Hand-over after the visit to the hill growers' transport co-operative

They carry seedlings, crates of fruit, and bags of cement up terraces that no truck reaches. They want a heavy-lift cargo hexacopter: a battery-powered drone that takes 55 kg on a hanging line. We would build 60 a year.

**The load.** 55 kg, with jerks up to 1,350 N at the hook. It may swing 25° fore and aft or sideways. Nobody stands at the drop point, so the load must let go by itself once it is down. The pilot must also be able to drop it within one second, even with the line snagged and the motors at full thrust.

**Flying.** Eight minutes loaded between battery changes. Take-off is from a cleared pad 4 m square, rotors included, on rough ground. They fly in showers: IP24.

**Handling.** Two people lift it off a pick-up, so no more than 45 kg without batteries. Packed, propellers not counted, it must fit 1,500 x 850 x 1,100 mm high. Packing and battery changes need no tools. No battery that a person lifts may weigh over 13 kg. Their chargers are for 14-cell lithium packs, 53.2 V nominal, and they will keep them.

**Repairs.** Their workshop is a shed with hex keys and screwdrivers. A broken motor, speed controller or arm must be replaceable on its own.

**Price.** A middle-priced working machine. They compare us with hiring mules and men, but they won't accept a cheap one that drops loads.

**Our side.** We are a light-alloy fabricator with hand assembly. We do no carbon lay-up, and at this volume we can pay for only a handful of moulds.

# The design

**Six discs on a four-metre pad**

I budget 55.9 kg for the aircraft with batteries, so 110.9 kg takes off. Each rotor's share is 110.9 x 9.81 / 6 = 181 N. To climb and to correct a swinging load I want about 1.8 times that, or 328 N a rotor.

Six rotors could sit in pairs on three arms. That saves three hinges, but each arm then carries 656 N, and the lower rotors turn close to the legs and the line. I take six single arms with 1,092 mm propellers.

A regular hexagon is the obvious plan. With 1,116 mm between neighbouring hubs it puts nose and tail rotors 1,116 mm from the centre. Those two arms have to fold down beside the legs, and at that length they would strike the ground. So I push the side rotors out to 1,075 mm from the centreline and bring nose and tail in to about 958 mm. The discs cover 3.24 x 3.0 m. Between front and rear side discs, 24 mm is left.

Direct-drive outrunners turn the propellers, with no gearing to keep clean. I estimate 15 kW in loaded hover, or 2.5 kW a motor. Thrust goes with speed squared, so if 3,350 rpm gives 328 N, hover needs 3,350 x √(181/328) = 2,490 rpm. The torque is at most 2,500 W / 261 rad/s = 9.6 N m, against 11 rated. At full thrust it is 17.4 against 18 peak. That leaves 3% on an estimated power, and at the heavier mass given at the end hover takes 10.2, so torque and heat must be measured on a stand before release; if they run over, the motor must grow. Two 6002 bearings carry each shaft.

The chargers fix 53.2 V. Eight minutes at 15 kW is 2,000 Wh, and a single pack for that with reserve would pass 13 kg. Two 30 Ah packs of 11.7 kg in parallel hold 3,192 Wh. Hover draws 282 A, or 141 A through each 300 A socket.

**Arms that fold and stay stiff**

The side tubes are carbon, 45 mm outside and 41 inside, bought cut and drilled. Where a tube leaves its hinge, 742 mm from the rotor, full thrust gives 243 N m on 2,780 mm³, or 87 MPa. The same tube in aluminium would weigh 606 g instead of 345, and over six arms that costs 1.4 kg.

A hinge pin with an over-centre catch opposite is the common lock. On the side arms both would sit near mid-height, beside the tube, where they resist lift badly. To keep the joint from tipping open over its rim against 328 N x 0.805 m = 264 N m, on a radius of 29 mm, they would have to clamp it with about 9 kN, and with about 21 kN to keep its faces shut all round. I use a union instead: a threaded sleeve, M62 x 3, draws a flange on the moving half against the fixed half. Thread and faces carry the moment, and the 8 mm pin only guides the fold. Seven turns by hand free the arm. Hands can't tighten it to 9 kN, so the faces may work it loose in flight, and a sure lock is still missed. It needs a ratchet catch with a thumb release, which has to let the sleeve slide 21 mm along the arm and hold it wherever the thread comes tight. The torque on its teeth must be measured first. A catch holds the sleeve but doesn't press the faces shut, so their wear is to be tested. Root and socket are cut from lengths of ribbed 6061 extrusion, then turned and milled.

The side hinges lean 18.5°, so along the body's sides the front arms fold back and upward and the rear arms forward and downward, and they cross without touching. Rubber-lined horns on the side beams hold them. Nose and tail arms clip onto the right-hand legs. Folded blades would swing loose on the road, so each arm has a hook-and-loop strap, 20 x 600 mm and 1 mm thick. It is wound round the tube for flight, three turns side by side and the fourth pressed down over the third, so that hooks meet loops and it can't work loose under the propeller; for packing, about 450 mm of it go round tube and blades.

**A frame with holes for batteries**

The packs hang through the floor, so the sheet can't run unbroken from end to end. Two box beams, 40 x 60 mm, carry the load past the openings. Floor and decks are 2 mm 5052-H32, laser-cut; floor and end decks are bent 7° at nose and tail. Milled 6061 corner blocks take the side arms. Each block feeds about 306 N m / 62 mm = 4.9 kN into floor and deck. Screws in clearance holes would slip under that, so two 6 mm dowels a side take the shear and the screws clamp.

Moulds go to the two covers, the sleeve grips and the controller saddles, with simple rubber moulds for feet and liners. Horns, battery guides, cable guards and rack joints are sintered nylon, which needs no tooling.

**Hanging 55 kg below the packs**

A load jerking on a stiff hook shakes the whole aircraft, so I put an oil damper in the line of pull. Its spring is 54 N/mm with 2 mm of preload: 540 N moves it 8 mm, and the 20 mm stroke is used up at 54 x 22 = 1,190 N. A rubber stop takes the rest.

The damper stands 133 mm above its pivot. Hung close under the floor, its top would swing 56 mm at 25°, and with its 18 mm radius it would strike the packs, whose faces are 62 mm from the middle. So the pivot goes down to 315 mm above ground, in a rack of tubes between the legs, where the damper's top passes under the packs, 11 mm clear at the tightest point. The two rails are 20 mm tube with 4 mm wall. At 1,350 N each sees 337.5 N x 286 mm = 96.5 N m at the load beam's edge, or 141 MPa in 6061-T6.

For the emergency drop, the swivel's eye hangs on a pivoted jaw, 10 mm from its pivot. The latch pin holds the jaw's other arm 38 mm out, so it sees 0.26 of the load. With the line snagged, six rotors give 1,968 N, less 548 N of weight: 1,420 N on the jaw and 374 N on the pin. I allow 260 N of friction. On a 6.1 mm crank that is 1.6 N m, and the servo is rated 2. Its 159° take 0.53 s at 300°/s. The load then opens the jaw itself.

Below the swivel is a spring-opened hook. It is shut by hand onto a catch, the first pull of the load drops the catch, and the spring opens the hook once the line goes slack. A bounce in flight would open it too and drop the load on someone, so a safe hold in flight is missed. The hook needs a dashpot whose delay outlasts a bounce but still lets go on the ground, and trials must set it.

**Leads, assembly and repair**

Two 10 mm² leads and a signal cable run uncut from the frame through each hinge and tube. Coils in the tube pay out what folding draws. They end in one latching plug under the speed controller, small enough to pass through tube and hinge, so an arm slides off over its own plug. The main lugs are screwed to the copper bars through a hatch in the floor.

The rack and legs are built first, then the frame with the harness laid while it is open, then decks, arms, pods and covers. A motor comes off with the two screws of its lead hood, three phase screws and four M5 screws, and at nose and tail the leg clip's two screws come first; the speed controller, once hood and phase leads are off, is held by four screws and its plugs. The flight controller sits on gel mounts with a steel plate that brings their resonance down to 18 Hz, below the rotors' 30 to 56 Hz.

**Where it stands against the brief**

- 55 kg payload: met on paper, with 1.8 times hover thrust. Propeller thrust is an estimate, to be tested.
- 1,350 N at the hook: rails at 141 MPa, against a yield of about 240. The sintered rack joints are in the same path, so the whole chain is to be proof-loaded.
- Swing of 25°: met on paper; the stops are at 32° sideways and 32.8° fore and aft. On a snagged drop at 1,420 N the rails bend 6 mm and the cross tubes 1 mm, and when the load goes they can spring the damper up by as much. With the pivot 10 mm higher, only 2 mm would part it from a lithium pack, and it would strike. As it hangs, about 4 mm are left at the worst; the rack is bolted, so that is to be checked on the first aircraft.
- Letting go on the ground: to be tested, above all with a heavy line, since the spring lifts only about 5 N of it. A heavier line needs hook and swivel at its lower end.
- Drop within one second: 0.53 s for the servo; to be tested snagged.
- Eight minutes: 80% of 3,192 Wh at 15 kW gives 10.2 minutes; to be flown.
- 4 m pad: met, 3.24 x 3.0 m.
- Rough ground: four separate rubber feet; to be tested.
- IP24: to be tested. The frame isn't sealed; covers shed the rain and the speed controllers are potted, but the other boards need a protective coating, which isn't in the model yet.
- 45 kg without batteries: met on paper, 32.6 kg by the budget and about 40 by the sum of the pieces.
- Packed size: met, about 1,335 x 763 x 974 mm without propellers.
- Packing and battery change without tools: met; sleeves, clips and straps work by hand, and a thumb lever frees each pack.
- 13 kg a battery: met, 11.7 kg.
- 14-cell chargers: met for cells and voltage. A charging lead that fits the pack's plug and closes its interlock has still to be designed.
- Single repairs with hex keys and screwdrivers: met for motor and speed controller. Missed for an arm, because the lock nut on its hinge screw also needs a 10 mm spanner. I would send one with each aircraft, but the growers must be asked; if they refuse, the hinge has to hold the nut captive.
- No dropped loads: missed, while a bounce can open the hook, a sleeve can work loose and one shorted arm can stop all six motors.
- Price: not costed. Nor is it shown that we can pay for four plastic moulds and at least three rubber ones; both sums are due before release.

The mass budget is the main worry. Adding up the pieces gives nearer 63 kg than 55.9. The thrust margin then falls to 1.7 and the flight to about nine minutes, and the bare aircraft is about 40 kg, still inside the limit. It has to be weighed. The dowels press on the 2 mm sheet with 206 MPa at full thrust, clamping not counted, so the corners need a proof load too. The motor circuits rely on the trips in the packs. One shorted arm would stop all six motors, so each arm's plus lead needs a fuse that carries full thrust, 113 A, but blows before the packs trip. How long the packs can feed a short has to be settled with their maker, and the bay of the bus bars has to grow, since only 2 mm lie between the plus lugs and the comb that grips the leads.

The model that follows has no sleeve catch, dashpot or arm fuses, and all three hold up its release.

design.py (build123d, millimetres) builds the pieces and their assembly, and ends with product, the parts list, where each made piece names the folder of its shop programs. Its other words: bodies: what moves as one, the first standing still; joins: how the copies of a body hold; joints: a tree, each at 0 in the pose drawn; stops: copies that meet at the end of a range; loops: pins that close a linkage; couples: gears, screws, belts and cables; springs: their two ends; cables: drawn only; order: each copy with the way it comes from, and how far; show: about six seconds of the product at work; along: threaded on before the wire is fixed; bends: pressed aside as the other moves; carries: the load of its use; yearly: how many are made in a year; spec: the ratings, loads, sizes and flows of such a product; drives: what moves each axis; tools: tool points with their payload; balances: it walks, flies, swims or balances. Part 1 of 5:

FILE: design.py
"""Heavy-lift cargo hexacopter for a slung load of 55 kg. The nose points to -y."""

import math
from collections import defaultdict
from functools import cache

from build123d import *


# ---------------------------------------------------------------- sizes
# Rotors and arms. In an arm's frame x runs outward along the tube, from the rotor axis.
ARM_Z = 610
SIDE_ROTOR = (1075, 558)
SIDE_YAW = 21
KINK_Y, NOSE_RISE, NOSE_ARM = 282, 7, 693
SIDE_PIN, NOSE_PIN = -845, -497
HINGE_ROLL = 18.5
SIDE_FOLD, NOSE_FOLD = 114, 111  # to the clip in a horn; past plumb, until the pod's clip sits on a leg
TUBE_D, TUBE_BORE, TUBE_END = 45, 41, 28
TUBE_WINDOW = (-168, 40, 26)  # middle, length and width of the cable window

# Centre frame
FRAME_H, PLATE, PLATE_BEND = 60, 2, 2
FLOOR_Z, DECK_Z = ARM_Z - FRAME_H / 2, ARM_Z + FRAME_H / 2
TOP_Z, UNDER_Z = DECK_Z + PLATE, FLOOR_Z - PLATE
BEAM_IN, BEAM_OUT, BEAM_END = 140, 180, 172
BEAM_FLANGE, BEAM_WEB, BEAM_THIN = 4.5, 4, 2
BEAM_WINDOW, WINDOW_R = (96, 44), 8
BEAM_ROWS = (149, 170)
BAY_Y, CENTRE_Y, EAR_Y = 152, 56, 278
EAR_START, END_SCREW_Y, CENTRE_SCREW_Y = 127, (137, 163), 30
EAR_FILLET = 30  # the arm's moment flows round this inside corner of floor and decks
POST_Y = 216  # a post between floor and deck keeps the deck from buckling
BULKHEAD_T, BULKHEAD_SCREWS = 8, (-100, 0, 100)
BLOCK_L, BLOCK_W, WING_X = 68, 70, (166, 176)
BLOCK_SCREWS = ((-10, 28.5), (-40, 28.5), (-10, -28.5), (-58, -28.5))
BLOCK_DOWELS, DOWEL_HOLE = ((-25, 28.5), (-34, -28.5)), 6.05  # they carry the arm's moment into floor and deck as shear
ANTENNA_AT, STUB_AT, STUB_DEPTH = (-43, -8), (-21, 18), 8  # the RTK antennas above and the telemetry antennas below
NOSE_BLOCK, NOSE_W = (66, 113, 119), 64  # along the ramp: inner end, flange, face
BEZEL = (84, -34, 47, 12)  # width, bottom, top, corner
NOSE_SCREWS = ((-26, 76), (26, 76), (-26, 104), (26, 104))
KEEL_T, KEEL_FLANGE, KEEL_H = 3, 26, 59
KEEL_SCREWS, KEEL_FOOT = (72, 100), (50, 18)
TONGUE_W, TONGUE_NECK_Y, TONGUE_FILLET = 155, 338, 50  # a deck's tongue spreads past the cable windows, and carries the end arm's moment to the corner blocks

# Folding hinge: x along the tube from the pin, y toward the lug, z along the pin
PIN_Y, PIN_D, BUSH_D, LUG_R = 43, 8, 10, 9
EAR_IN, EAR_OUT, KNUCKLE = 12.2, 25, 11
HINGE_R, PROFILE_R = 31, 31.5
SPIGOT_D, SPIGOT_L, SPIGOT_BORE, SHOULDER_X = 48, 64, 42, -58
CROSS_BOLT_X = SHOULDER_X - 32
# The lock is a union: the nut screws onto the root and draws the socket's flange against the root's end, so thread and faces carry the arm's moment
ROOT_BORE, SLOT_X, SLOT_R = 48, -6, 6.5  # the slot between the ears takes the socket's strap
LUG_ZONE, KNUCKLE_END = (-26, LUG_R), 18
BUTT_X, FLANGE_END, FLANGE_R = 40, 48, 29.2
LOCK_THREAD, LOCK_PITCH, LOCK_TURNS = 62, 3, 7  # turns until the nut is off the root and back against its stop
RELIEF_X, RELIEF_R = (19, 24), 29
SOCKET_NECK, SOCKET_TAPER, SOCKET_END = 26.3, (92, 24), 103  # radius; where the taper starts, and its radius at the end
TUBE_SEAT, TUBE_DOWEL, DOWEL_PROUD = 42, 83, 2  # the tube's two dowels stand proud and keep the open nut on the socket
NUT_X, NUT_D, NUT_COLLAR, NUT_SKIRT = (24, 80), 68, 60, 64  # the collar's end, and the bore behind it
DRAG_RING, DRAG_X, DRAG_GROOVE = (52, 2), 55.5, (55.9, 2.7)  # an O-ring in the nut, squeezed 17% on the socket, keeps the nut where it is set
ROOT_BUSH_X = CROSS_BOLT_X + 4
GRIP_D, GRIP_RING, GRIP_END, GRIP_SPLIT = 72, 97, 107, 0.15
GRIP_SCREWS, GRIP_WING, GRIP_LUG = ((42, 38.5), (70, 38.5), (102, 31.5)), 42, 5
PEG_X, PEG_D, PEG_L, PEG_HOLE = 54, 6, 2.5, 3  # the pegs by which the grip turns the nut
HORN_Y, HORN_T, CLIP_BORE, CLIP_D = 132, 20, 52, 66
HORN_MOUTH, HORN_LIP, LINER_REACH = 49.2, 1.8, 17
LEG_CLIP, LEG_MOUTH, LEG_LIP, LEG_REACH, CLIP_WEB = (37, 47), 34.6, 1.5, 14, 12  # bore and outside of the clip on the nose and tail pods
CLIP_X, CLIP_FOOT, CLIP_SCREW_X = -58, (-33.5, -12.5), (-14, -29)  # along the tube: the clip, its foot, and the upper and lower screw
HORN_SCREWS = [(y, ARM_Z + z) for y in (-15.5, 15.5) for z in (-19, 19)]

# Motor pod, heights from the tube's axis
MOUNT_X, MOUNT_R, MOUNT_TOP, MOUNT_NECK, PLATFORM = (-52, 48), 26, 36, 19, (74, 8)  # platform: width, thickness
MOUNT_GAPS, MOUNT_GAP = (-19.5, 23.5), 9
CLAMP_X, CLAMP_Z, CLAMP_LUG, CLAMP_SLIT, POD_PIN = (-38, -8, 12), -30.5, (8, -36), 3.2, 2
MOUNT_BORE, AIR_WELL, LEAD_NOTCH = 45.1, (61, 27), (-45.5, 16)  # the well under the motor opens below the platform and feeds its slots
MOTOR_SCREWS = [(x, y) for x in (-22, 22) for y in (-31, 31)]
MOTOR_D, YOKE_BORE, MAGNET_BORE, SKIRT_Z = 120, 114, 109, 41
STATOR_D, STATOR_BORE, STACK_Z, SLOTS, POLES = 108, 66, (47, 67), 36, 42
BASE_D, BASE_FLANGE, BASE_TOP = 88, 42, 69
BASE_WINDOW = (25.5, 9, 66)  # radius, width, angle
SHAFT_D, BEARING_D, BEARING_W, UPPER_BEARING = 15, 32, 9, 58  # bearing 6002
CAP_D, CAP_Z, CAP_SCREW_R, CAP_LOBE = 38, 30, 20.5, 10
PRELOAD_H, SHIM_T, BELL_SPIGOT = 1.5, 0.3, 67.5
BELL_Z, WEB_Z, RIM_Z, SEAT_Z, BELL_TOP = 72, 74.5, 79.5, 82, 84
RIM_IN, VENTS, VENT_W, COVER_SCREW_R = 51, 24, 8.5, 30
SEAT_R, BELL_RECESS, AIR_HOLE = 34, (25, 54.5), 14
HUB_D, HUB_BASE, BAR_TOP, BAR_W, POST_L = 50, 92, 100, 26, 53
HUB_SCREWS = [(x, y) for x in (-9, 9) for y in (-18, 18)]
PIVOT_R, PIVOT_L, BLADE_FOLD, ROOT_T, WASHER_T, WAVE_GAP = 42, 25, 100, 11, 1.6, 0.7
PIVOT_SEAT = 5  # the shoulder of each pivot is let into the hub
BLADE_Z = BAR_TOP + WASHER_T
POST_TOP = BLADE_Z + ROOT_T + WASHER_T + WAVE_GAP
PLATE_TOP = BAR_TOP - PIVOT_SEAT + PIVOT_L
# Blade rows: radius, leading edge, trailing edge, pitch angle, thickness, rise, fullness
BLADE_ROWS = [(54, 12, -12, 0, 9.6, 0, 1), (70, 15, -16, 8, 9.2, -0.5, 0.7), (86, 20, -25, 17, 8.8, -1.5, 0.3), (104, 25, -34, 22, 8.4, -2.5, 0.1),
              (130, 29, -38, 23, 7.8, -4, 0), (180, 31, -36, 18, 7, -4, 0), (250, 32, -28, 14, 6, -4, 0), (330, 32, -19, 11, 5, -4.5, 0),
              (410, 31, -11, 9, 4.2, -5, 0), (470, 29, -7, 8, 3.5, -6, 0), (510, 23, -7, 7, 2.9, -7, 0), (546, 9, -9, 6, 1.8, -8, 0)]
ESC_X, ESC_W, ESC_Z, ESC_ROOM = (-198, -103), 48, (27, 53), 42
FINS, FIN_FIRST, FIN_PITCH, FIN_GAP, FIN_FLOOR = 7, -189, 6.5, 4.2, 44.5
FIN_LANES, LANE_W, LID_SCREWS = 6, 3.2, [(y, 38.5) for y in (-14, 14)]
STRAP_X, STRAP_Y, STRAP_W, SADDLE_Z, LID_EAR = (-172, -118), 29, 16, 14, 30
BLADE_STRAP = (-270, 80, 1)  # holds the folded blades; drawn wound round the tube for flight, as four turns side by side, though the last goes over the third and grips it: their middle, width and thickness
PHASE_Z, PHASE_YS, PHASE_WAY = 35, (-9, 0, 9), 29
TERMINAL_AT, TERMINAL_X, PHASE_LUG = (-96, 35), (-102, -87), (16, 1, 3.5)  # the controller's phase screws and their block; a lug's length, tongue and rise
ARM_PLUG, PLUG_X, PLUG_SPAN = (28, 19), -171, (13, 37)  # the arm's plug under the controller: section, place and heights
LAMP_PLUG, LID_STEP = (-152.5, 17), (-110, 46)
OUTLET_X, OUTLET_W, OUTLET_Z = (-63, -46), 26, (28.5, 38.5)  # the stator's moulded outlet takes the phase leads out under the rotor's rim
BAND_X, BAND_SCREW_Z = (4, 15), 40
LENS_X, LENS_D, LENS_BORE, LENS_SCREW_X = (34, 48, 54, 72), 50, 28, 41
LENS_FLUTES, FLUTE_W, FLUTE_R = 12, 4.2, 19
LAMP_D, LAMP_SCREW_R, LAMP_LEAD, BOARD_T = 43, 18, (10, 2.1), 1.6

# Covers
COVER_W, COVER_WALL, SKIRT_FOOT, DRAFT = 172, 2.2, 565, 1
GASKET_T, GASKET_GAP = 2, 1.4  # the foam, and what the lugs let it be squeezed to
COVER_LUG, LUG_PILOT = (13, 20, 16), (2.3, 8.5)  # bonded inside the skirts: depth, width and height; the pilot hole and its distance from the wall
FRONT_Y = (-398, -172)
FRONT_PLAN = [(COVER_W, -292, 25), (119, FRONT_Y[0] + 7, 30), (45, FRONT_Y[0], 80)]
# Front cover rows: y, then the heights of the ridge, of its foot and of the shoulder's edge
FRONT_ROWS = [(-410, 683, 646, 628), (-378, 702, 666, 636), (-340, 726, 691, 648), (-305, 745, 706, 660), (-270, 746, 708, 666), (-220, 742, 706, 668), (-160, 737, 701, 668)]
RIDGE_W, RIDGE_FOOT = 44, 69
REAR_Y, REAR_TOP = (238, 370), 690
REAR_PLAN = [(COVER_W, 342, 22), (138, REAR_Y[1], 30)]
INSERT_Z, INSERT_T = 682, 1.5
INSERT_PLAN = [(71, 240), (71, 259, 4), (46, 287, 6)]
INSERT_SCREWS, INSERT_BOSS = ((66, 248), (43, 280)), (4.4, 5.5)
REAR_TOP_SCREW, CUP_FLOOR, REAR_VENT = (150, 264), 2.5, (120, 26)

# Batteries and power
PACK_Y, PACK_L, PACK_T, PACK_Z = 102, 240, 80, (434, 686, 717)
GROOVE_W, GROOVE_X, GROOVE_TOP, GUIDE_FOOT = 34, 112, 667, 6
GROOVE_OFF, PACK_LEAD = -6, (3.5, 15)  # the grooves lie toward the plug, so a reversed pack stops on the centre deck; taper of grooves and guides
GUIDE_AT = PACK_Y + GROOVE_OFF
CATCH_Z, BARB, LEAF = 645, 2.5, (20, 4)  # the latch of a pack: height, catch, width and thickness of its leaf
SEAT_BRIDGE = (124, 11)  # the pack's seat runs unbroken over the leaf: its outer edge and its depth
PLUG_Z, SOCKET_Y, SOCKET_SCREW, POST_X, POST_THREAD = 672, 42, 52, 25, 15
SHROUD, DATA_PLUG, PLUG_FLOAT = (29, 8, 17), (12, 6, 10), 1.2  # the short data and interlock contact makes last and breaks first
DATA_GLAND, DATA_HOLE = 4, 16
PAIR_OFF, LUG_L, LUG_RISE = 10, 26, 4.5  # plus and minus run this far above and below the frame's middle; their lugs hang under the bars
BAR_T, PLUS_Z, MINUS_Z = 3, ARM_Z + PAIR_OFF + LUG_RISE, ARM_Z - PAIR_OFF + LUG_RISE
LUG_X, LUG_ROWS = (80, 56), (-15, 5, 25)  # on the plus and the minus bar; the rows are staggered, so that a key reaches every screw from below
FEED_X, FEED_L, FEED_RISE = (44, 30), (28, 15), 4  # terminals of the power board's feed; length with and without fuse
TRAY_SCREWS = ((-118, 42), (118, -42))
BUS_WINDOW, HATCH, HATCH_SCREW = (210, 76, 20), (216, 98, 6), (100, 43)  # under the bus bars
COMB_X, COMB_SCREW_Y, COMB_CAP = (108, 116), 34, 7  # the clamp behind the lugs
FC_AT, FC_SIZE, FC_HOLES, ISOLATOR_H = (0, -228), (102, 88), (39, 37), 10
INERTIA_T, FC_SPACER = 3, 3  # board and plate weigh 260 g on 4 x 0.8 N/mm: 18 Hz upright and 10 Hz sideways, under rotors of 30 to 56 Hz
POWER_AT, POWER_SIZE, POWER_HOLES, POWER_RISE = (0, 266), (136, 46), (48, (-18, 6)), 6
STANDOFF_D = 4.2  # self-clinching standoff M3
POWER_PORTS = ((-3.5, -8.5), -11, 4)  # feed, link and servo sockets
MODULE_AT, MODULE_SIZE, MODULE_SCREW = (108, -200), (50, 36, 15), 31  # modem on the left, RTK receiver on the right
FC_PORTS, FC_LINK_X = (-26, -15.6, -5.2, 5.2, 26, -36.4), -18  # sockets along each side of the flight controller, and the power link at its front edge
FRONT_WINDOW, REAR_WINDOW = (92, 252, 64, 36), (108, 258, 48, 26)  # in the decks: middle and size
STRAP_SCREW = 86

# Cables
MAIN_D, PHASE_D, LINK_D, SIGNAL_D, FEED_D, COAX_D, LAMP_WIRE_D = 7.5, 5.5, 4.5, 3.5, 2.5, 2.5, 1.6  # the main leads with their braided sleeve
COIL_START, COIL_STEP, COIL_R = 83, 11, 16  # spring-coiled leads in each tube pay out the 60 mm that folding draws, and take it back
INNER_LANE, ARM_LANE, THIN_LANES, THIN_LEVELS = 148.5, 157, (164.5, 170.5), (589, 593.5, 627)  # inside the side beams
BUSH_T, BUSH_PROUD, THROAT_L, SIGNAL_SEAT, TRIM = 10, 4, 12, (-11, 11), (1.2, 3)  # rubber bushes that grip the leads; wall and rim of the window's guard
END_RUN = ((75, -215), (46, -266))  # the nose arm's leads pass their post between these corners
LEAD_OFF, LEG_TIE_Z, RAIL_TIES = 2, 485, (230, 160)  # the servo's lead along the rear right leg and the rail
COMPASS_Z, COMPASS_L, COMPASS_TIE = 405, 40, 12  # on that leg, 200 mm below the motor leads

# Landing gear
LEG_D, LEG_WALL, LEG_BEND = 30, 1.5, 60
RACK_Z, LEG_AT, LEG_SPLAY = 315, (202, 313.8), (0.2, 0.28)  # the leg at the rack, and its run for each mm of drop
FOOT_Z, FOOT_Y, FOOT_L, FOOT_BOLT = 27, 260, 72, 25
ARCH_FOOT, ARCH_TOP, ARCH_Z = 185, 100, 122
FLANGE_T, SLEEVE_D, SLEEVE_WALL, SLEEVE_L, LEG_GAP, SLEEVE_BOLT = 6, 35, 2.3, 50, 7, 36
FLANGE_BOLTS = ((118, 212), (124, 268))
RACK_D, RACK_WALL, RAIL_X = 20, 2.5, 105
RAIL_WALL = 4  # 56 MPa under 55 kg
TEE_BOLT, BAR_GAP, BAR_BOLT, RAIL_GAP, RAIL_BOLT = 13, 22, 40, 13, 29
RECEIVER_DROP = 112

# Sling equipment, from the gimbal's centre
LOAD_BEAM = (242, 56, 28, 72)  # length, width, height, width at the gimbal
GIMBAL_OUT, GIMBAL_IN, GIMBAL_H, GIMBAL_WINDOW = (45, 55), (29, 41), 12, (52, 56)
NECK_D, NECK_Z, DAMPER_D, DAMPER_BORE, DAMPER_TOP = 28, (-28, 28), 36, 30, 130
SPRING_Z, SPRING_L, SPRING_D, SPRING_WIRE, STROKE = 31, 83, 29, 5, 20
SPRING_FREE, SPRING_COILS = 85, 8.5  # 54 N/mm: 55 kg takes 8 mm, and 2.2 g reaches the rubber bump stop, which gives 5 mm more
BUMP_D, BUMP_H = 16, 12
ROD_D, ROD_END, ROD_PIN_Z, PISTON_H, CAP_THREAD = 10, -45, -39.5, 7, 32
ORIFICE_D, ORIFICE_Z = 3, 87  # with 500 cSt silicone oil, 0.3 of critical damping
ROD_SEAL_Z, RING_GROOVE, KEY_Y, KEY_FOOT = 18, 2.7, -10, -43
ROD_LEAD_ANGLE, ROD_LEAD_L, ROD_LEAD_BLEND = 15, 2, 2  # lead-in for the O-ring at the rod's shoulder, to ISO 3601-2
ROD_GUIDE_CHAMFER, ROD_GROOVE_CHAMFER = 0.5, 0.3  # at the guide's mouth, and on the oil side of the ring's groove
PISTON_PIN_D, PISTON_PIN_R, PISTON_PIN_DEPTH = 3, 10, 3  # a pin spanner holds the piston while the rod is screwed in
SLING_ROLL, SLING_PITCH, PIVOT_BORE = 32, 32.8, 6.05
GIMBAL_PIN, PIN_SEAT = (6, 12), 3  # headed shoulder screws, each let this far into the member that it is screwed to
ROD_PIN_D, LOAD_PIN_D = 5, 6  # shoulder screws with lock nuts: through the rod, and the pivots of jaw and hook
# The release: the swivel's eye hangs on the finger of a jaw, whose long arm bears up against the latch pin
RELEASE_X, RELEASE_TOP, RELEASE_ROOF, EYE_NOTCH = 8, -32, -46.5, 7
JAW_AT, JAW_HUB, JAW_FINGER, JAW_ARM, JAW_SWING = (10, -56), 6.5, (15, 2.5), (41, 6), 72  # finger: reach and top; arm: reach and width
LATCH_Z, LATCH_D, LATCH_TIP, LATCH_TRAVEL, GUIDE_Y = -65, 8, 43, 12, (57, 89)
LATCH_R, LATCH_BUSH = LATCH_D / 2 - 0.02, (10, 8)  # the hardened pin runs in a PTFE-lined bush at each end of its guide: outside and length
SERVO_AT, SERVO_X, CRANK_R = (101, -68.5), 22, 6.1  # the crank starts and ends 10 degrees from dead centre
SERVO_SCREWS = [(SERVO_AT[0] + y, SERVO_AT[1] + z) for y in (-34.5, 14.5) for z in (-5, 5)]
CRANK_SWING = 2 * math.degrees(math.asin(LATCH_TRAVEL / 2 / CRANK_R))
EYE_BORE, EYE_WIRE, SWIVEL_D, SWIVEL_Z, SWIVEL_STUD = 20, 6, 18, (-76, -86, -90), 12
# The hook: its own places are measured from its pivot, with x along the bill, which rises toward its tip
HOOK_AT, HOOK_TILT, HOOK_T, HOOK_BORE, HOOK_SHUT, HOOK_OPEN = (-3.5, -121), -28, 6, 6.15, -8, 82
HOOK_SEAT, HOOK_THROAT, HOOK_WEB, BILL_END, HOOK_BARB = (13, -12), 14, 8, -7, 4
CATCH_AT, CATCH_DROP, STOP_PIN_AT, SPRING_PIN_AT = (-18, -31), 35, (-12, -20.5), (12, -1)
HANGER_T, HANGER_EAR, CLEVIS, CLEVIS_ROOF = 16, (19, 37), 3.2, 18.5  # upright, from the pivot
PULL_D, PULL_WIRE, PULL_COILS, PULL_FREE = 9, 1, 14, 24  # the hook's opening spring: 45 N on the hook drops the catch, and the spring sheds 5 N of line

PITCH = {3: 0.5, 4: 0.7, 5: 0.8, 6: 1.0, 8: 1.25}
THREAD_DEPTH = {3: 7, 4: 10, 5: 12}
CLEAR = {3: 3.4, 4: 4.5, 5: 5.5, 6: 6.6, 8: 9}
CLINCH_HOLE = {3: 4.2, 4: 5.4, 5: 6.4}  # for self-clinching nuts
DOWEL_SEAT = {3: 2.98, 4: 3.98, 6: 5.98}  # reamed for a press fit on ISO 2338 m6 pins
FITTED_M6 = 6.1  # reamed for the bolts that clock the arms
X, Y, Z = Vector(1, 0, 0), Vector(0, 1, 0), Vector(0, 0, 1)
SIDES, FAR = (1, -1), 70
ADD, CUT, KEEP = Mode.ADD, Mode.SUBTRACT, Mode.INTERSECT


# ---------------------------------------------------------------- frames
def polar(radius, degrees):
    return radius * math.cos(math.radians(degrees)), radius * math.sin(math.radians(degrees))


def point(frame, *xyz):
    return (frame * Pos(*xyz)).position


def way(frame, direction):
    return point(frame, *direction) - frame.position


def facing(at, axis, across=None):
    """A place whose z points along axis."""
    return Location(Plane(origin=at, z_dir=axis, x_dir=across) if across else Plane(origin=at, z_dir=axis))


HALF_TURN = Rot(0, 0, 180)
ENDS = (Location(), HALF_TURN)  # tail, nose
FLIP = Rot(180, 0, 0)
OVER = Pos(0, 0, ARM_Z) * FLIP * Pos(0, 0, -ARM_Z)  # upside down about the frame's middle
CORNERS = (Location(), HALF_TURN, OVER, HALF_TURN * OVER)
RAMP = Pos(0, KINK_Y, ARM_Z) * Rot(NOSE_RISE, 0, 0)  # y runs up the tail arm
KINK_SHIFT = FRAME_H / 2 * math.tan(math.radians(NOSE_RISE / 2))
BLOCK = Pos(*SIDE_ROTOR, 0) * Rot(0, 0, SIDE_YAW) * Pos(SIDE_PIN + SHOULDER_X, 0, 0)  # the rear left corner block's face
NOSE_SHOULDER = NOSE_ARM + NOSE_PIN + SHOULDER_X
NOSE_BOLT = NOSE_ARM + NOSE_PIN + CROSS_BOLT_X


def side_arm(sx, sy):
    return Pos(sx * SIDE_ROTOR[0], sy * SIDE_ROTOR[1], ARM_Z) * Rot(0, 0, sy * (SIDE_YAW if sx > 0 else 180 - SIDE_YAW))


TAIL_ARM = RAMP * Pos(0, NOSE_ARM, 0) * Rot(0, 0, 90)
# name: frame, pin, roll of the hinge, angle of the propeller, 1 if it turns anticlockwise
ARMS = {"nose": (HALF_TURN * TAIL_ARM, NOSE_PIN, -HINGE_ROLL - 90, 91, 1),
        "front left": (side_arm(1, -1), SIDE_PIN, HINGE_ROLL, 87, -1),
        "rear left": (side_arm(1, 1), SIDE_PIN, 180 + HINGE_ROLL, 88, 1),
        "tail": (TAIL_ARM, NOSE_PIN, HINGE_ROLL - 90, 91, -1),
        "rear right": (side_arm(-1, 1), SIDE_PIN, -HINGE_ROLL, 90, 1),
        "front right": (side_arm(-1, -1), SIDE_PIN, 180 - HINGE_ROLL, 91, -1)}


def hinge_frame(name):
    frame, pin, roll = ARMS[name][:3]
    return frame * Pos(pin, 0, 0) * Rot(roll, 0, 0)


def folded_hinge(name, angle):
    return hinge_frame(name) * Pos(0, PIN_Y, 0) * Rot(0, 0, angle) * Pos(0, -PIN_Y, 0)


def reflected(frame, signs):
    """The frame whose origin, x and z are mirror images of this one's."""
    at, axis, across = (Vector(*(a * b for a, b in zip(v, signs))) for v in (frame.position, way(frame, Z), way(frame, X)))
    return facing(at, axis, across)


def clip_frame():
    """Where the folded front left tube crosses the rear left horn: z along the tube, x out of the clip's mouth."""
    folded = folded_hinge("front left", SIDE_FOLD)
    along = way(folded, X)
    return facing(folded.position + along * ((HORN_Y - folded.position.Y) / along.Y), along, way(folded, -Y))


def on_leg(z, sx=1, sy=1):
    return Vector(sx * (LEG_AT[0] + LEG_SPLAY[0] * (RACK_Z - z)), sy * (LEG_AT[1] + LEG_SPLAY[1] * (RACK_Z - z)), z)


def leg_up(sx=1, sy=1):
    return (on_leg(1, sx, sy) - on_leg(0, sx, sy)).normalized()


def leg_clip_frame():
    """Where the rear right leg passes the folded tail pod, in the arm's frame: z along the leg, x out of the clip's mouth."""
    hinge = TAIL_ARM.inverse() * hinge_frame("tail")
    to_arm = hinge * folded_hinge("tail", NOSE_FOLD).inverse()
    foot, up = point(to_arm, *on_leg(0, -1, 1)), way(to_arm, leg_up(-1, 1))
    middle = foot + up * ((CLIP_X - foot.X) / up.X)
    swing = way(hinge, Z).cross(middle - point(hinge, 0, PIN_Y, 0))
    return facing(middle, up, swing - up * swing.dot(up))


def sleeve_frame(sx=1, sy=1):
    """The top of a leg: z up the leg, y level."""
    up = leg_up(sx, sy)
    return facing(on_leg(UNDER_Z - FLANGE_T, sx, sy), up, Z - up * up.Z)


def tee_frame(sx=1, sy=1):
    """A leg at the rack: x inward along the cross tube, the leg in the xz plane."""
    up = leg_up(sx, sy)
    return facing(on_leg(RACK_Z, sx, sy), Vector(0, up.Y, up.Z), X * -sx)


LEG_LEAN = math.degrees(math.acos(leg_up().Z))
TEE_LEAN = math.degrees(math.asin(-leg_up().X))
LOOP_NORMAL = Vector(1, 0, LEG_SPLAY[0]).normalized()
SLING = Pos(0, 0, RACK_Z)


# ---------------------------------------------------------------- features
def outline(corners):
    """A closed wire through corners (x, y) or (x, y, radius)."""
    spots = [Vector(*c[:2]) for c in corners]
    runs = []
    for k, corner in enumerate(corners):
        here = spots[k]
        back, on = (spots[k - 1] - here).normalized(), (spots[(k + 1) % len(spots)] - here).normalized()
        radius, half = corner[2] if len(corner) > 2 else 0, math.radians(back.get_angle(on)) / 2
        reach = radius / math.tan(half) if radius else 0
        runs.append((here + back * reach, here + (back + on).normalized() * (radius / math.sin(half) - radius) if radius else None, here + on * reach))
    edges = []
    for (start, middle, end), after in zip(runs, runs[1:] + runs[:1]):
        if middle is not None:
            edges.append(Edge.make_three_point_arc(start, middle, end))
        if (after[0] - end).length > 1e-6:
            edges.append(Edge.make_line(end, after[0]))
    return Wire(edges)


def rect(x0, x1, y0, y1, radius=0):
    return [(x0, y0, radius), (x1, y0, radius), (x1, y1, radius), (x0, y1, radius)]


def centred(length, width, radius=0, at=(0, 0)):
    return rect(at[0] - length / 2, at[0] + length / 2, at[1] - width / 2, at[1] + width / 2, radius)


def both_sides(half):
    """An outline that is symmetric about x = 0, from its right half."""
    return list(half) + [(-c[0], *c[1:]) for c in reversed(half)]


ACROSS = {"Z": Plane.XY, "X": Plane.YZ, "Y": Plane.XZ}  # sketches in (x, y), (y, z) and (x, z)


def prism(corners, start, end, axis="Z", mode=ADD, at=Location(), draft=0):
    """Extrudes an outline, or a face, along an axis from start to end; with draft it narrows on the way."""
    along = {"X": X, "Y": Y, "Z": Z}[axis]
    face = corners if isinstance(corners, Face) else Face(outline(corners))
    if draft and face.normal_at().Z < 0:
        face = Face(outline(corners[::-1]))
    extrude(face.moved(at * Pos(along * start) * Location(ACROSS[axis])), end - start, dir=way(at, along), taper=draft, mode=mode)


def turned(profile, axis="Z", mode=ADD, at=Location()):
    """Revolves a profile of (radius, height) corners about an axis."""
    place = at * {"Z": Location(), "X": Rot(0, 90, 0), "Y": Rot(-90, 0, 0)}[axis]
    revolve(Face(outline(profile)).moved(place * Location(Plane.XZ)), Axis(place.position, way(place, Z)), mode=mode)


def rod(d, start, along, length, mode=ADD):
    with Locations(facing(start, along)):
        Cylinder(d / 2, length, align=(Align.CENTER, Align.CENTER, Align.MIN), mode=mode)


def holes(d, spots, along, depth):
    """Round holes from each spot along a direction."""
    with Locations(*[facing(spot, along) for spot in spots]):
        Cylinder(d / 2, depth, align=(Align.CENTER, Align.CENTER, Align.MIN), mode=CUT)


def cored(d, spots, along, depth):
    """Holes that taper pins leave in a moulding: d across at their ends, wider toward their mouths."""
    with Locations(*[facing(spot, along) for spot in spots]):
        Cone(d / 2 + depth * math.tan(math.radians(0.6)), d / 2, depth, align=(Align.CENTER, Align.CENTER, Align.MIN), mode=CUT)


def blind_threads(d, spots, along, depth):
    """Tapped holes with the core drilled three pitches deeper."""
    holes(d, spots, along, depth)
    holes(round(d - PITCH[d], 1), spots, along, depth + 3 * PITCH[d])


def lead_seats(seats, start, end, throat=0.5):
    """Holes (x, y, diameter, direction) that grip leads, each with a throat through which its lead is pressed in."""
    for x, y, d, heading in seats:
        holes(d, [(x, y, start)], Z, end - start)
        prism(rect(0, THROAT_L, -throat * d / 2, throat * d / 2), start, end, mode=CUT, at=Pos(x, y, 0) * Rot(0, 0, heading))


def evenly(rows, count):
    """Rows at even steps of their first size, on curves that never overshoot the given ones."""
    rates = [[(v - u) / (b[0] - a[0]) for u, v in zip(a, b)] for a, b in zip(rows, rows[1:])]
    slopes = [rates[0], *([2 * p * q / (p + q) if p * q > 0 else 0 for p, q in zip(a, b)] for a, b in zip(rates, rates[1:])), rates[-1]]
    out = []
    for i in range(count):
        s = rows[0][0] + (rows[-1][0] - rows[0][0]) * i / (count - 1)
        k = max(n for n in range(len(rows) - 1) if rows[n][0] <= s)
        h = rows[k + 1][0] - rows[k][0]
        t = (s - rows[k][0]) / h
        out.append([(1 + 2 * t) * (1 - t) ** 2 * a + t * (1 - t) ** 2 * h * p + t * t * (3 - 2 * t) * b + t * t * (t - 1) * h * q for a, b, p, q in zip(rows[k], rows[k + 1], slopes[k], slopes[k + 1])])
    return out


def at_height(spots, z):
    return [(*spot[:2], z) for spot in spots]


def ring_of(radius, count, first=0):
    return [polar(radius, first + 360 * k / count) for k in range(count)]


def in_plan(frame, spots):
    return [(*tuple(point(frame, *spot[:2], 0))[:2], *spot[2:]) for spot in spots]


def mirrored(spots):
    return [(sx * x, y) for x, y in spots for sx in SIDES]


def quartered(spots):
    return [(x, sy * y) for x, y in mirrored(spots) for sy in SIDES]


# ---------------------------------------------------------------- centre frame
BLOCK_HOLES = in_plan(BLOCK, BLOCK_SCREWS)
DOWEL_HOLES = in_plan(BLOCK, BLOCK_DOWELS)
ANTENNA_HOLE, STUB_HOLE = in_plan(BLOCK, [ANTENNA_AT, STUB_AT])
BEAM_END_HOLES = [(x, y) for x in BEAM_ROWS for y in END_SCREW_Y]
BEAM_DOWELS = [(sum(BEAM_ROWS) / 2, y) for y in END_SCREW_Y]  # they pass the top chord's 3.2 kN from deck to beam as shear
BULKHEAD_HOLES = [(x, BAY_Y + BULKHEAD_T / 2) for x in BULKHEAD_SCREWS]
CENTRE_HOLES = quartered([(x, CENTRE_SCREW_Y) for x in BEAM_ROWS])
FLOOR_BEAM_HOLES = quartered(BEAM_END_HOLES + [(BEAM_ROWS[1], CENTRE_SCREW_Y)])
FC_POSTS = [(FC_AT[0] + x, FC_AT[1] + y) for x, y in quartered([FC_HOLES])]
POWER_POSTS = mirrored([(POWER_HOLES[0], POWER_AT[1] + y) for y in POWER_HOLES[1]])
MODULE_HOLES = mirrored([(MODULE_AT[0] + side * MODULE_SCREW, MODULE_AT[1]) for side in SIDES])
SOCKET_HOLES = quartered([(SOCKET_SCREW, SOCKET_Y)])
HATCH_HOLES = quartered([HATCH_SCREW])
POST_WAY = Vector(END_RUN[1]) - Vector(END_RUN[0])
LEAD_POST, POST_SCREWS = facing(Vector(*END_RUN[0], ARM_Z) + POST_WAY / 2, POST_WAY, Z.cross(POST_WAY)), (-6, 6)
POST_HOLES = [tuple(point(end * LEAD_POST, x, 0, 0))[:2] for end in ENDS for x in POST_SCREWS]
LEAD_HOLE, GROMMET = (96, 236), (9, 13, 17)  # where leads leave the floor; bore, groove and rim
EAR = [(BEAM_OUT, 177, EAR_FILLET), *in_plan(BLOCK, [(0, -BLOCK_W / 2, 5), (0, BLOCK_W / 2, 5)]), (WING_X[1], EAR_Y)]


def on_floor_ramp(y):
    """How far up the ramp the floor's top lies under y."""
    return (abs(y) - KINK_Y - KINK_SHIFT) / math.cos(math.radians(NOSE_RISE)) + KINK_SHIFT


def wall_seat(a, b, share):
    """Where the inside of a cover's skirt meets the floor's ramp, between two corners of its plan: x inward, z up from the ramp. And the wall's lean."""
    a, b = (Vector(x - math.copysign(COVER_WALL, x), abs(y) - COVER_WALL, SKIRT_FOOT) for x, y, *_ in (a, b))
    spot, inward, up = a + (b - a) * share, Z.cross(b - a).normalized() * math.copysign(1, a.X), way(RAMP, Z)
    rise, normal = Z + inward * math.tan(math.radians(DRAFT)), (inward - Z * math.tan(math.radians(DRAFT))).normalized()
    foot = spot + rise * ((point(RAMP, 0, 0, -FRAME_H / 2) - spot).dot(up) / rise.dot(up))
    return facing(foot, up, normal - up * normal.dot(up)), math.degrees(math.asin(normal.dot(up)))


def lug_seats(a, b, share):
    return [wall_seat((side * a[0], a[1]), (side * b[0], b[1]), share) for side in SIDES]


# The lugs of the rear and of the front cover, each drawn at the tail
COVER_LUGS = ({"End lug": lug_seats(REAR_PLAN[1], (NOSE_W, REAR_Y[1]), 0.5)}, {"End lug": lug_seats(*FRONT_PLAN[1:], 0.55), "Side lug": lug_seats(*FRONT_PLAN[:2], 0.3)})


def lug_screws(lugs, level):
    return [point(seat, LUG_PILOT[1], 0, level) for seats in lugs.values() for seat, _ in seats]


def ramp_outline(plan, inset=0):
    return [(x - inset, min(on_floor_ramp(y), NOSE_BLOCK[1]) - inset * (x < COVER_W), max(r - inset, 0)) for x, y, r in plan]


def kink(level, half_width, end):
    """The bend of a plate whose top lies at this level from the frame's middle, with 1 mm of flat at each side."""
    shift = lambda z: -z * math.tan(math.radians(NOSE_RISE / 2))
    start = shift(level) if level < 0 else shift(level - PLATE)
    up = [tuple(point(RAMP, 0, -start + 1 if level > 0 else 1 - start, z))[1:] for z in (level, level - PLATE)]
    prism([(KINK_Y + start - 1, ARM_Z + level), (KINK_Y + shift(level), ARM_Z + level, PLATE_BEND), up[0], up[1],
           (KINK_Y + shift(level - PLATE), ARM_Z + level - PLATE, PLATE_BEND + PLATE), (KINK_Y + start - 1, ARM_Z + level - PLATE)],
          -half_width, half_width, "X", at=end)


@cache
def make_floor():
    flat_end, level = KINK_Y + KINK_SHIFT - 1, -FRAME_H / 2
    quarter = EAR + [(COVER_W, EAR_Y + 2, 3), (COVER_W, flat_end)]
    with BuildPart() as floor:
        prism(both_sides([(x, -y, *r) for x, y, *r in reversed(quarter)] + quarter), UNDER_Z, FLOOR_Z)
        for end, plan, lugs in zip(ENDS, (REAR_PLAN, FRONT_PLAN), COVER_LUGS):
            tip = [(NOSE_W / 2 + KEEL_T, on_floor_ramp(REAR_Y[1])), (NOSE_W / 2 + KEEL_T, NOSE_BLOCK[1])] if plan is REAR_PLAN else []
            ramp = end * RAMP
            kink(level, COVER_W, end)
            prism(both_sides([(COVER_W, 1 - KINK_SHIFT), *ramp_outline(plan), *tip]), level - PLATE, level, at=ramp)
            for d, spots in ((CLEAR[4], NOSE_SCREWS), (CLEAR[6], [(0, NOSE_BOLT)])):
                holes(d, [point(ramp, *spot, level) for spot in spots], way(ramp, -Z), PLATE)
            holes(CLEAR[3], [point(end, *spot) for spot in lug_screws(lugs, 0)], way(ramp, -Z), PLATE)
            prism(rect(-PACK_L / 2 - 3, PACK_L / 2 + 3, CENTRE_Y, PACK_Y + PACK_T / 2 + 4, 6), UNDER_Z, FLOOR_Z, mode=CUT, at=end)
        holes(CLEAR[5], at_height(quartered(BLOCK_HOLES + list(FLANGE_BOLTS)) + mirrored([STUB_HOLE]), UNDER_Z), Z, PLATE)
        holes(DOWEL_HOLE, at_height(quartered(DOWEL_HOLES), UNDER_Z), Z, PLATE)
        holes(CLEAR[4], at_height(FLOOR_BEAM_HOLES + [(x, sy * y) for x, y in BULKHEAD_HOLES + [(0, POST_Y)] for sy in SIDES], UNDER_Z), Z, PLATE)
        holes(CLEAR[3], at_height([*TRAY_SCREWS, *POST_HOLES], UNDER_Z), Z, PLATE)
        holes(CLINCH_HOLE[3], at_height(HATCH_HOLES, UNDER_Z), Z, PLATE)
        holes(GROMMET[1], at_height(quartered([LEAD_HOLE]), UNDER_Z), Z, PLATE)
        prism(centred(*BUS_WINDOW), UNDER_Z, FLOOR_Z, mode=CUT)  # closed from below by the bus hatch
    return floor.part


def end_deck():
    """What the front and the rear deck share, drawn at the tail."""
    level, neck, reach = FRAME_H / 2 + PLATE, NOSE_W / 2 + KEEL_T, BEAM_OUT + BLOCK_W
    tongue = [(TONGUE_W, EAR_Y, TONGUE_FILLET), (neck, TONGUE_NECK_Y, 20), (neck, KINK_Y + NOSE_BLOCK[2])]
    with BuildPart() as deck:
        prism(rect(-reach, reach, EAR_START, KINK_Y - KINK_SHIFT - 1), DECK_Z, TOP_Z)
        kink(level, reach, Location())
        prism(rect(-reach, reach, KINK_SHIFT + 1, NOSE_BLOCK[1]), level - PLATE, level, at=RAMP)
        prism(both_sides([(BEAM_IN, BAY_Y, 4), (BEAM_IN, EAR_START, 3), (BEAM_OUT, EAR_START, 3), *EAR, *tongue]), DECK_Z, DECK_Z + FAR, mode=KEEP)
        for d, spots in ((CLEAR[4], NOSE_SCREWS), (CLEAR[6], [(0, NOSE_BOLT)])):
            holes(d, [point(RAMP, *spot, level) for spot in spots], way(RAMP, -Z), PLATE)
        holes(CLEAR[5], at_height(mirrored(BLOCK_HOLES), DECK_Z), Z, PLATE)
        holes(DOWEL_HOLE, at_height(mirrored(DOWEL_HOLES + BEAM_DOWELS), DECK_Z), Z, PLATE)
        holes(CLEAR[4], at_height(mirrored(BEAM_END_HOLES) + BULKHEAD_HOLES + [(0, POST_Y)], DECK_Z), Z, PLATE)
    return deck.part


@cache
def make_front_deck():
    with BuildPart() as deck:
        add(end_deck())
        holes(CLEAR[5], at_height(mirrored([ANTENNA_HOLE]), DECK_Z), Z, PLATE)
        holes(CLINCH_HOLE[3], [(-x, -y, DECK_Z) for x, y in FC_POSTS + MODULE_HOLES], Z, PLATE)
        for side in SIDES:
            prism(centred(*FRONT_WINDOW[2:], 8, (side * FRONT_WINDOW[0], FRONT_WINDOW[1])), DECK_Z, TOP_Z, mode=CUT)
    return deck.part


@cache
def make_rear_deck():
    with BuildPart() as deck:
        add(end_deck())
        holes(STANDOFF_D, at_height(POWER_POSTS, DECK_Z), Z, PLATE)
        holes(CLINCH_HOLE[3], at_height(mirrored([REAR_TOP_SCREW]), DECK_Z), Z, PLATE)
        for side in SIDES:
            prism(centred(*REAR_WINDOW[2:], 8, (side * REAR_WINDOW[0], REAR_WINDOW[1])), DECK_Z, TOP_Z, mode=CUT)
    return deck.part


@cache
def make_centre_deck():
    with BuildPart() as deck:
        prism(centred(2 * BEAM_OUT, 2 * CENTRE_Y, 4), DECK_Z, TOP_Z)
        holes(CLEAR[4], at_height(CENTRE_HOLES, DECK_Z), Z, PLATE)
        holes(CLINCH_HOLE[4], at_height(SOCKET_HOLES, DECK_Z), Z, PLATE)
        holes(20, at_height(quartered([(POST_X, SOCKET_Y)]), DECK_Z), Z, PLATE)
        holes(DATA_HOLE, [(0, side * SOCKET_Y, DECK_Z) for side in SIDES], Z, PLATE)
    return deck.part


@cache
def beam_section():
    return Face(outline(rect(BEAM_IN, BEAM_OUT, FLOOR_Z, DECK_Z, 1)),
                [outline(rect(BEAM_IN + BEAM_THIN, BEAM_OUT - BEAM_WEB, FLOOR_Z + BEAM_FLANGE, DECK_Z - BEAM_FLANGE, 2))])


BEAM_THREADS = [([(x, sy * y, DECK_Z) for x in BEAM_ROWS for y in (CENTRE_SCREW_Y, GUIDE_AT, *END_SCREW_Y) for sy in SIDES], -Z, BEAM_FLANGE),
                ([(x, y, FLOOR_Z) for x, y in FLOOR_BEAM_HOLES if x > 0], Z, BEAM_FLANGE),
                ([(BEAM_OUT, sy * HORN_Y + y, z) for y, z in HORN_SCREWS for sy in SIDES], -X, BEAM_WEB)]
BEAM_DOWEL_SEATS = [(x, sy * y, DECK_Z) for x, y in BEAM_DOWELS for sy in SIDES]


@cache
def make_side_beam():
    with BuildPart() as beam:
        prism(beam_section(), -BEAM_END, BEAM_END, "Y")
        prism(centred(*BEAM_WINDOW, WINDOW_R, (0, ARM_Z)), BEAM_IN, BEAM_IN + BEAM_THIN, "X", CUT)
        for spots, along, wall in BEAM_THREADS:
            holes(4, spots, along, wall)
        holes(DOWEL_SEAT[6], BEAM_DOWEL_SEATS, -Z, BEAM_FLANGE)
    return beam.part


@cache
def make_window_guard():
    """Rubber trim round the edge of the beam's window."""
    (wall, rim), inside = TRIM, BEAM_IN + BEAM_THIN
    opening = lambda grow: centred(*(size + 2 * grow for size in BEAM_WINDOW), WINDOW_R + grow, (0, ARM_Z))
    with BuildPart() as guard:
        prism(opening(rim), BEAM_IN - wall, BEAM_IN, "X")
        prism(opening(0), BEAM_IN, inside, "X")
        prism(opening(0.7), inside, inside + wall, "X")
        prism(opening(-wall), BEAM_IN - wall, inside + wall, "X", CUT)
    return guard.part


@cache
def make_duct_bush():
    """Stands proud of a beam's sawn end. It grips the main leads, and its slot passes their lugs and the thin leads."""
    half = FRAME_H / 2 - BEAM_FLANGE - 0.1
    with BuildPart() as bush:
        prism(rect(BEAM_IN + BEAM_THIN + 0.1, BEAM_OUT - BEAM_WEB - 0.1, -half, half, 2), 0, BUSH_T)
        prism(rect(THIN_LANES[0] - 2.5, THIN_LANES[1] + 2.5, 2.4 - half, half - 2.4, 1.5), 0, BUSH_T, mode=CUT)
        lead_seats([(x, side * PAIR_OFF, MAIN_D, 0) for x in (INNER_LANE, ARM_LANE) for side in SIDES], 0, BUSH_T)
    return bush.part


@cache
def make_lead_post():
    """Holds the nose or tail arm's leads in the middle of the keel's window. They run along z."""
    foot, half = -FRAME_H / 2, BUSH_T / 2
    with BuildPart() as post:
        prism([(-10, foot), (10, foot), (10, foot + 10), (7, foot + 16), (7, PAIR_OFF + 7, 3), (-7, PAIR_OFF + 7, 3), (-7, foot + 16), (-10, foot + 10)], -half, half)
        lead_seats([(0, side * PAIR_OFF, MAIN_D, 0) for side in SIDES], -half, half, 0.8)
        holes(2.3, [(x, foot, 0) for x in POST_SCREWS], Y, 10)
    return post.part


BULKHEAD_L, BULKHEAD_WEB = 2 * BEAM_IN - 0.4, 2
BULKHEAD_POCKETS = [centred(width, FRAME_H - 12, 6, (side * x, ARM_Z)) for x, width in ((25, 34), (75, 34), (120, 24)) for side in SIDES]

@cache
def make_bulkhead():
    with BuildPart() as wall:
        prism(rect(-BULKHEAD_L / 2, BULKHEAD_L / 2, FLOOR_Z, DECK_Z), BAY_Y, BAY_Y + BULKHEAD_T, "Y")
        for pocket in BULKHEAD_POCKETS:
            prism(pocket, BAY_Y + BULKHEAD_WEB, BAY_Y + BULKHEAD_T, "Y", CUT)
        holes(4, [(x, BAY_Y, ARM_Z + z) for x, z in quartered([KEEL_FOOT])], Y, BULKHEAD_T)
        blind_threads(4, at_height(BULKHEAD_HOLES, DECK_Z), -Z, THREAD_DEPTH[4])
        blind_threads(4, at_height(BULKHEAD_HOLES, FLOOR_Z), Z, THREAD_DEPTH[4])
    return wall.part


def keel_outline(start):
    """The keel's web in (y, z), from y = start."""
    half, bend = KEEL_H / 2, KEEL_H / 2 * math.tan(math.radians(NOSE_RISE / 2))
    tip = [(*tuple(point(RAMP, 0, NOSE_BLOCK[1] - 4, z))[1:], 4) for z in (-half, half)]
    return [(start, ARM_Z - half), (KINK_Y + bend, ARM_Z - half), *tip, (KINK_Y - bend, ARM_Z + half), (start, ARM_Z + half)]


@cache
def make_left_keel():
    x0, y0, t = NOSE_W / 2, BAY_Y + BULKHEAD_T, KEEL_T
    with BuildPart() as keel:
        prism([(x0, y0, 2 * t), (x0 + KEEL_FLANGE, y0), (x0 + KEEL_FLANGE, y0 + t), (x0 + t, y0 + t, t), (x0 + t, y0 + 3 * t), (x0, y0 + 3 * t)], ARM_Z - KEEL_H / 2, ARM_Z + KEEL_H / 2)
        prism(keel_outline(y0 + 3 * t), x0, x0 + t, "X")
        prism(rect(244, 318, ARM_Z - 17, ARM_Z + 20, 14), x0, x0 + t, "X", CUT)
        holes(36, [(x0, 206, ARM_Z)], X, t)
        holes(CLEAR[4], [point(RAMP, x0, s, 0) for s in KEEL_SCREWS], X, t)
        holes(CLEAR[4], [(KEEL_FOOT[0], y0, ARM_Z + side * KEEL_FOOT[1]) for side in SIDES], Y, t)
    return keel.part


@cache
def make_right_keel():
    with BuildPart() as keel:
        add(mirror(make_left_keel(), Plane.YZ, mode=Mode.PRIVATE))
    return keel.part


def arm_seat(face, inward, length, depth):
    """The H7 bore for a hinge's spigot, with its lead-in and the cable way behind it."""
    r = SPIGOT_D / 2
    turned([(0, 0), (r + SEAT_LEAD, 0), (r, SEAT_LEAD), (r, depth), (SPIGOT_BORE / 2, depth), (SPIGOT_BORE / 2, length), (0, length)], mode=CUT, at=facing(face, inward))


WING_TIP = in_plan(BLOCK.inverse(), [(WING_X[1], EAR_Y, 2), (WING_X[0], EAR_Y, 2)])
WING_ROOT = [(x - (y - BLOCK_W / 2) * math.tan(math.radians(SIDE_YAW)), BLOCK_W / 2, 5.2) for x, y, _ in WING_TIP]
BLOCK_PLAN = [(0, -BLOCK_W / 2, 5), (0, BLOCK_W / 2, 5), WING_ROOT[0], *WING_TIP, WING_ROOT[1], (-BLOCK_L, BLOCK_W / 2 - 2.5, 2), (-BLOCK_L, -BLOCK_W / 2, 2)]
SEAT_DEPTH, SEAT_LEAD, DOWEL_DEPTH = SPIGOT_L + 0.5, 0.8, 16


@cache
def make_corner_block():
    """x points out along the arm, from the block's face."""
    half, top = BLOCK_W / 2, FRAME_H / 2
    with BuildPart() as block:
        prism(BLOCK_PLAN, -top, top)
        arm_seat((0, 0, 0), -X, BLOCK_L, SEAT_DEPTH)
        holes(FITTED_M6, [(CROSS_BOLT_X - SHOULDER_X, -half, 0)], Y, BLOCK_W)
        for side in SIDES:
            blind_threads(5, at_height(BLOCK_SCREWS, side * top), Z * -side, THREAD_DEPTH[5])
            blind_threads(5, [(*STUB_AT, side * top)], Z * -side, STUB_DEPTH)
            holes(DOWEL_SEAT[6], at_height(BLOCK_DOWELS, side * top), Z * -side, DOWEL_DEPTH)
        holes(5, [(*ANTENNA_AT, -top)], Z, FRAME_H)
    return block.part


@cache
def make_nose_block():
    """In the ramp's frame."""
    (inner, flange, face), top = NOSE_BLOCK, FRAME_H / 2
    with BuildPart() as block:
        prism(centred(NOSE_W, FRAME_H, 1), inner, flange, "Y")
        prism(rect(-BEZEL[0] / 2, BEZEL[0] / 2, *BEZEL[1:]), flange, face, "Y")
        arm_seat((0, face, 0), -Y, face - inner, face - NOSE_SHOULDER + SPIGOT_L)
        holes(FITTED_M6, [(0, NOSE_BOLT, -top)], Z, FRAME_H)
        holes(4, [(-NOSE_W / 2, s, 0) for s in KEEL_SCREWS], X, NOSE_W)
        for side in SIDES:
            blind_threads(4, at_height(NOSE_SCREWS, side * top), Z * -side, THREAD_DEPTH[4])
    return block.part


def mouth(width, straight, lead, flare):
    """The opening of a clip toward +x: straight sides, then a lead-in."""
    side = [(0, width / 2), (straight, width / 2), (straight + lead, width / 2 + flare), (FAR, width / 2 + flare)]
    return side + [(x, -y) for x, y in reversed(side)]


@cache
def make_left_horn():
    """The rear left horn; upside down it is the front left one."""
    clip, foot = clip_frame(), BEAM_OUT + 6
    cx, cz = clip.position.X, clip.position.Z
    low, high = Vector(foot, FLOOR_Z), Vector(foot, DECK_Z)
    low_end, high_end = Vector(cx - 8, cz - 44), Vector(cx - 26, cz + 12)
    web = lambda t, s: tuple((low + (low_end - low) * t) * (1 - s) + (high + (high_end - high) * t) * s)[:2]
    with BuildPart() as horn:
        prism([web(0, 0), web(1, 0), (cx + 6, cz - 28), (cx, cz), web(1, 1), web(0, 1)], HORN_Y - HORN_T / 2, HORN_Y + HORN_T / 2, "Y")
        for k in range(5):
            t0, t1 = 0.05 + 0.175 * k, 0.2 + 0.175 * k
            for s0, s1 in ((0.1, 0.47), (0.53, 0.9)):
                for y0, y1 in ((-HORN_T / 2, -2), (2, HORN_T / 2)):
                    prism([web(t0, s0), web(t1, s0), web(t1, s1), web(t0, s1)], HORN_Y + y0, HORN_Y + y1, "Y", CUT)
        prism(centred(42, FRAME_H, 4, (HORN_Y, ARM_Z)), BEAM_OUT, foot, "X")
        holes(CLEAR[4], [(BEAM_OUT, HORN_Y + y, z) for y, z in HORN_SCREWS], X, 6)
        prism([(-CLIP_D / 2, -CLIP_D / 2, 30), (20, -CLIP_D / 2, 5), (20, CLIP_D / 2, 5), (-CLIP_D / 2, CLIP_D / 2, 30)], -HORN_T / 2, HORN_T / 2, at=clip)
        holes(CLIP_BORE, [point(clip, 0, 0, -30)], way(clip, Z), 60)
        prism(mouth(HORN_MOUTH, LINER_REACH, 7, 4.5), -30, 30, mode=CUT, at=clip)
    return horn.part


@cache
def make_right_horn():
    with BuildPart() as horn:
        add(mirror(make_left_horn(), Plane.YZ, mode=Mode.PRIVATE))
    return horn.part


def clip_liner(tube_d, bore, width, lip, reach):
    """Rubber lips that close behind the tube's middle."""
    with BuildPart() as liner:
        rod(bore, (0, 0, -HORN_T / 2), Z, HORN_T)
        prism(rect(0, reach, -width / 2, width / 2), -HORN_T / 2, HORN_T / 2)
        holes(tube_d, [(0, 0, -HORN_T)], Z, 2 * HORN_T)
        prism(mouth(tube_d - 2 * lip, reach - 7, 7, 2.5), -HORN_T, HORN_T, mode=CUT)
    return liner.part


@cache
def make_horn_liner():
    return clip_liner(TUBE_D, CLIP_BORE, HORN_MOUTH, HORN_LIP, LINER_REACH)


@cache
def make_leg_liner():
    return clip_liner(LEG_D, LEG_CLIP[0], LEG_MOUTH, LEG_LIP, LEG_REACH)


# ---------------------------------------------------------------- covers
def above_floor(end):
    """Trims a cover to the gasket on the floor's ramp and to the deck."""
    prism(rect(-200, 200, -40, 200), -100, -FRAME_H / 2 + GASKET_GAP, mode=CUT, at=end * RAMP)
    prism([(100, 500), (100, TOP_Z), (EAR_Y + 0.5, TOP_Z), (EAR_Y + 1.6, FLOOR_Z + 2), (KINK_Y + 8, FLOOR_Z + 2), (KINK_Y + 8, 500)], -200, 200, "X", CUT, end)


@cache
def cover_lug(name):
    """Steps over the gasket and stands on the floor, which sets the gasket's squeeze."""
    (depth, width, height), lean = COVER_LUG, math.tan(math.radians(COVER_LUGS[1][name][0][1]))
    step = GASKET_T + 0.5
    with BuildPart() as lug:
        prism([(5, 0), (depth, 0), (depth, 10), (2, height), (-height * lean, height), (-step * lean, step), (5, step)], -width / 2, width / 2, "Y")
        holes(LUG_PILOT[0], [(LUG_PILOT[1], 0, 0)], Z, height)
    return lug.part


def arch(half, top, radius):
    """A notch that is open below, with draft on its sides."""
    return both_sides([(half + (top + 60) * math.tan(math.radians(DRAFT)), -60), (half, top, radius)])


@cache
def front_skin(inset):
    """The front cover's outer body, or the room inside it."""
    plan = [(COVER_W - inset, FRONT_Y[1] - inset, 8 - inset)] + [(x - inset, y + inset, max(r - inset, 0)) for x, y, r in FRONT_PLAN]
    reach, drop, thin = COVER_W + 8, 1.2 * inset, 0.5 * inset
    sections = [outline(both_sides([(reach, 550), (reach, edge - drop), ((reach + RIDGE_FOOT) / 2, (foot + edge) / 2 + 4 - drop, 250), (RIDGE_FOOT - thin, foot - drop, 16), (RIDGE_W - thin, top - drop, 13)]))
                .moved(Pos(0, y, 0) * Location(Plane.XZ)) for y, top, foot, edge in evenly(FRONT_ROWS, 14)]
    with BuildPart() as skin:
        add(Solid.make_loft(sections))
        prism(both_sides(plan), SKIRT_FOOT, 760, mode=KEEP, draft=DRAFT)
        walls = [e for face in skin.faces() if face.bounding_box().min.Z < SKIRT_FOOT + 5 for e in face.edges()]
        if not inset:
            fillet([e for e in walls if e.bounding_box().min.Z > 600], 4)
    return skin.part


@cache
def make_front_cover():
    with BuildPart() as cover:
        add(front_skin(0))
        add(front_skin(COVER_WALL), mode=CUT)
        above_floor(HALF_TURN)
        prism(arch(BEZEL[0] / 2 + 0.6, BEZEL[2] + 0.6, BEZEL[3]), NOSE_BLOCK[1] - 8, NOSE_BLOCK[2] + 10, "Y", CUT, HALF_TURN * RAMP)
        prism(arch(2.5, 4.5, 2), -200, 200, "X", CUT, Pos(0, -ANTENNA_HOLE[1], TOP_Z))  # notches for the antenna leads
    return cover.part


@cache
def rear_skin(inset):
    """The rear cover's outer body, or the room inside it."""
    plan = [(COVER_W - inset, REAR_Y[0] - 1.5 + inset, 8 - inset)] + [(x - inset, y - inset, r - inset) for x, y, r in REAR_PLAN]
    top, floor = REAR_TOP - inset, INSERT_Z - inset
    pocket = lambda grow, z: outline(both_sides([(x + grow, y + grow if y > REAR_Y[0] + 5 else y - 20, *[r + grow / 2 for r in rest]) for x, y, *rest in INSERT_PLAN])).moved(Pos(0, 0, z))
    with BuildPart() as skin:
        prism(both_sides(plan), SKIRT_FOOT, top, draft=DRAFT)
        fillet(skin.edges().group_by(Axis.Z)[-1], 4.5 - inset)
        add(Solid.make_loft([pocket(1 + inset, floor), pocket(8 + inset, top + 1)], ruled=True), mode=CUT)
    return skin.part


@cache
def make_rear_cover():
    cups, (width, height) = at_height(mirrored([REAR_TOP_SCREW]), REAR_TOP), REAR_VENT
    with BuildPart() as cover:
        add(rear_skin(0))
        add(rear_skin(COVER_WALL), mode=CUT)
        above_floor(Location())
        prism(arch(NOSE_W / 2 + KEEL_T + 0.6, FRAME_H / 2 + PLATE + 0.6, 1), NOSE_BLOCK[0], NOSE_BLOCK[2], "Y", CUT, RAMP)
        prism(arch(width / 2, height, 3), REAR_Y[0] - 5, REAR_Y[0] + 5, "Y", CUT, Pos(0, 0, TOP_Z))
        with Locations(*at_height(mirrored(INSERT_SCREWS), INSERT_Z - INSERT_BOSS[1])):
            Cone(INSERT_BOSS[0] / 2, INSERT_BOSS[0] / 2 + 0.1, INSERT_BOSS[1] - 1, align=(Align.CENTER, Align.CENTER, Align.MIN))
        cored(1.7, at_height(mirrored(INSERT_SCREWS), INSERT_Z - INSERT_BOSS[1]), Z, INSERT_BOSS[1])
        with Locations(*at_height(cups, TOP_Z)):
            Cone(4.8, 5.3, REAR_TOP - TOP_Z - 1, align=(Align.CENTER, Align.CENTER, Align.MIN))
        cored(6, cups, -Z, REAR_TOP - TOP_Z - CUP_FLOOR)
        holes(CLEAR[3], at_height(cups, TOP_Z), Z, CUP_FLOOR)
    return cover.part


@cache
def make_cover_insert():
    with BuildPart() as insert:
        prism(both_sides([(INSERT_PLAN[0][0], INSERT_PLAN[0][1] + 2.5, 2), *INSERT_PLAN[1:]]), INSERT_Z, INSERT_Z + INSERT_T)
        holes(2.4, at_height(mirrored(INSERT_SCREWS), INSERT_Z), Z, INSERT_T)
    return insert.part
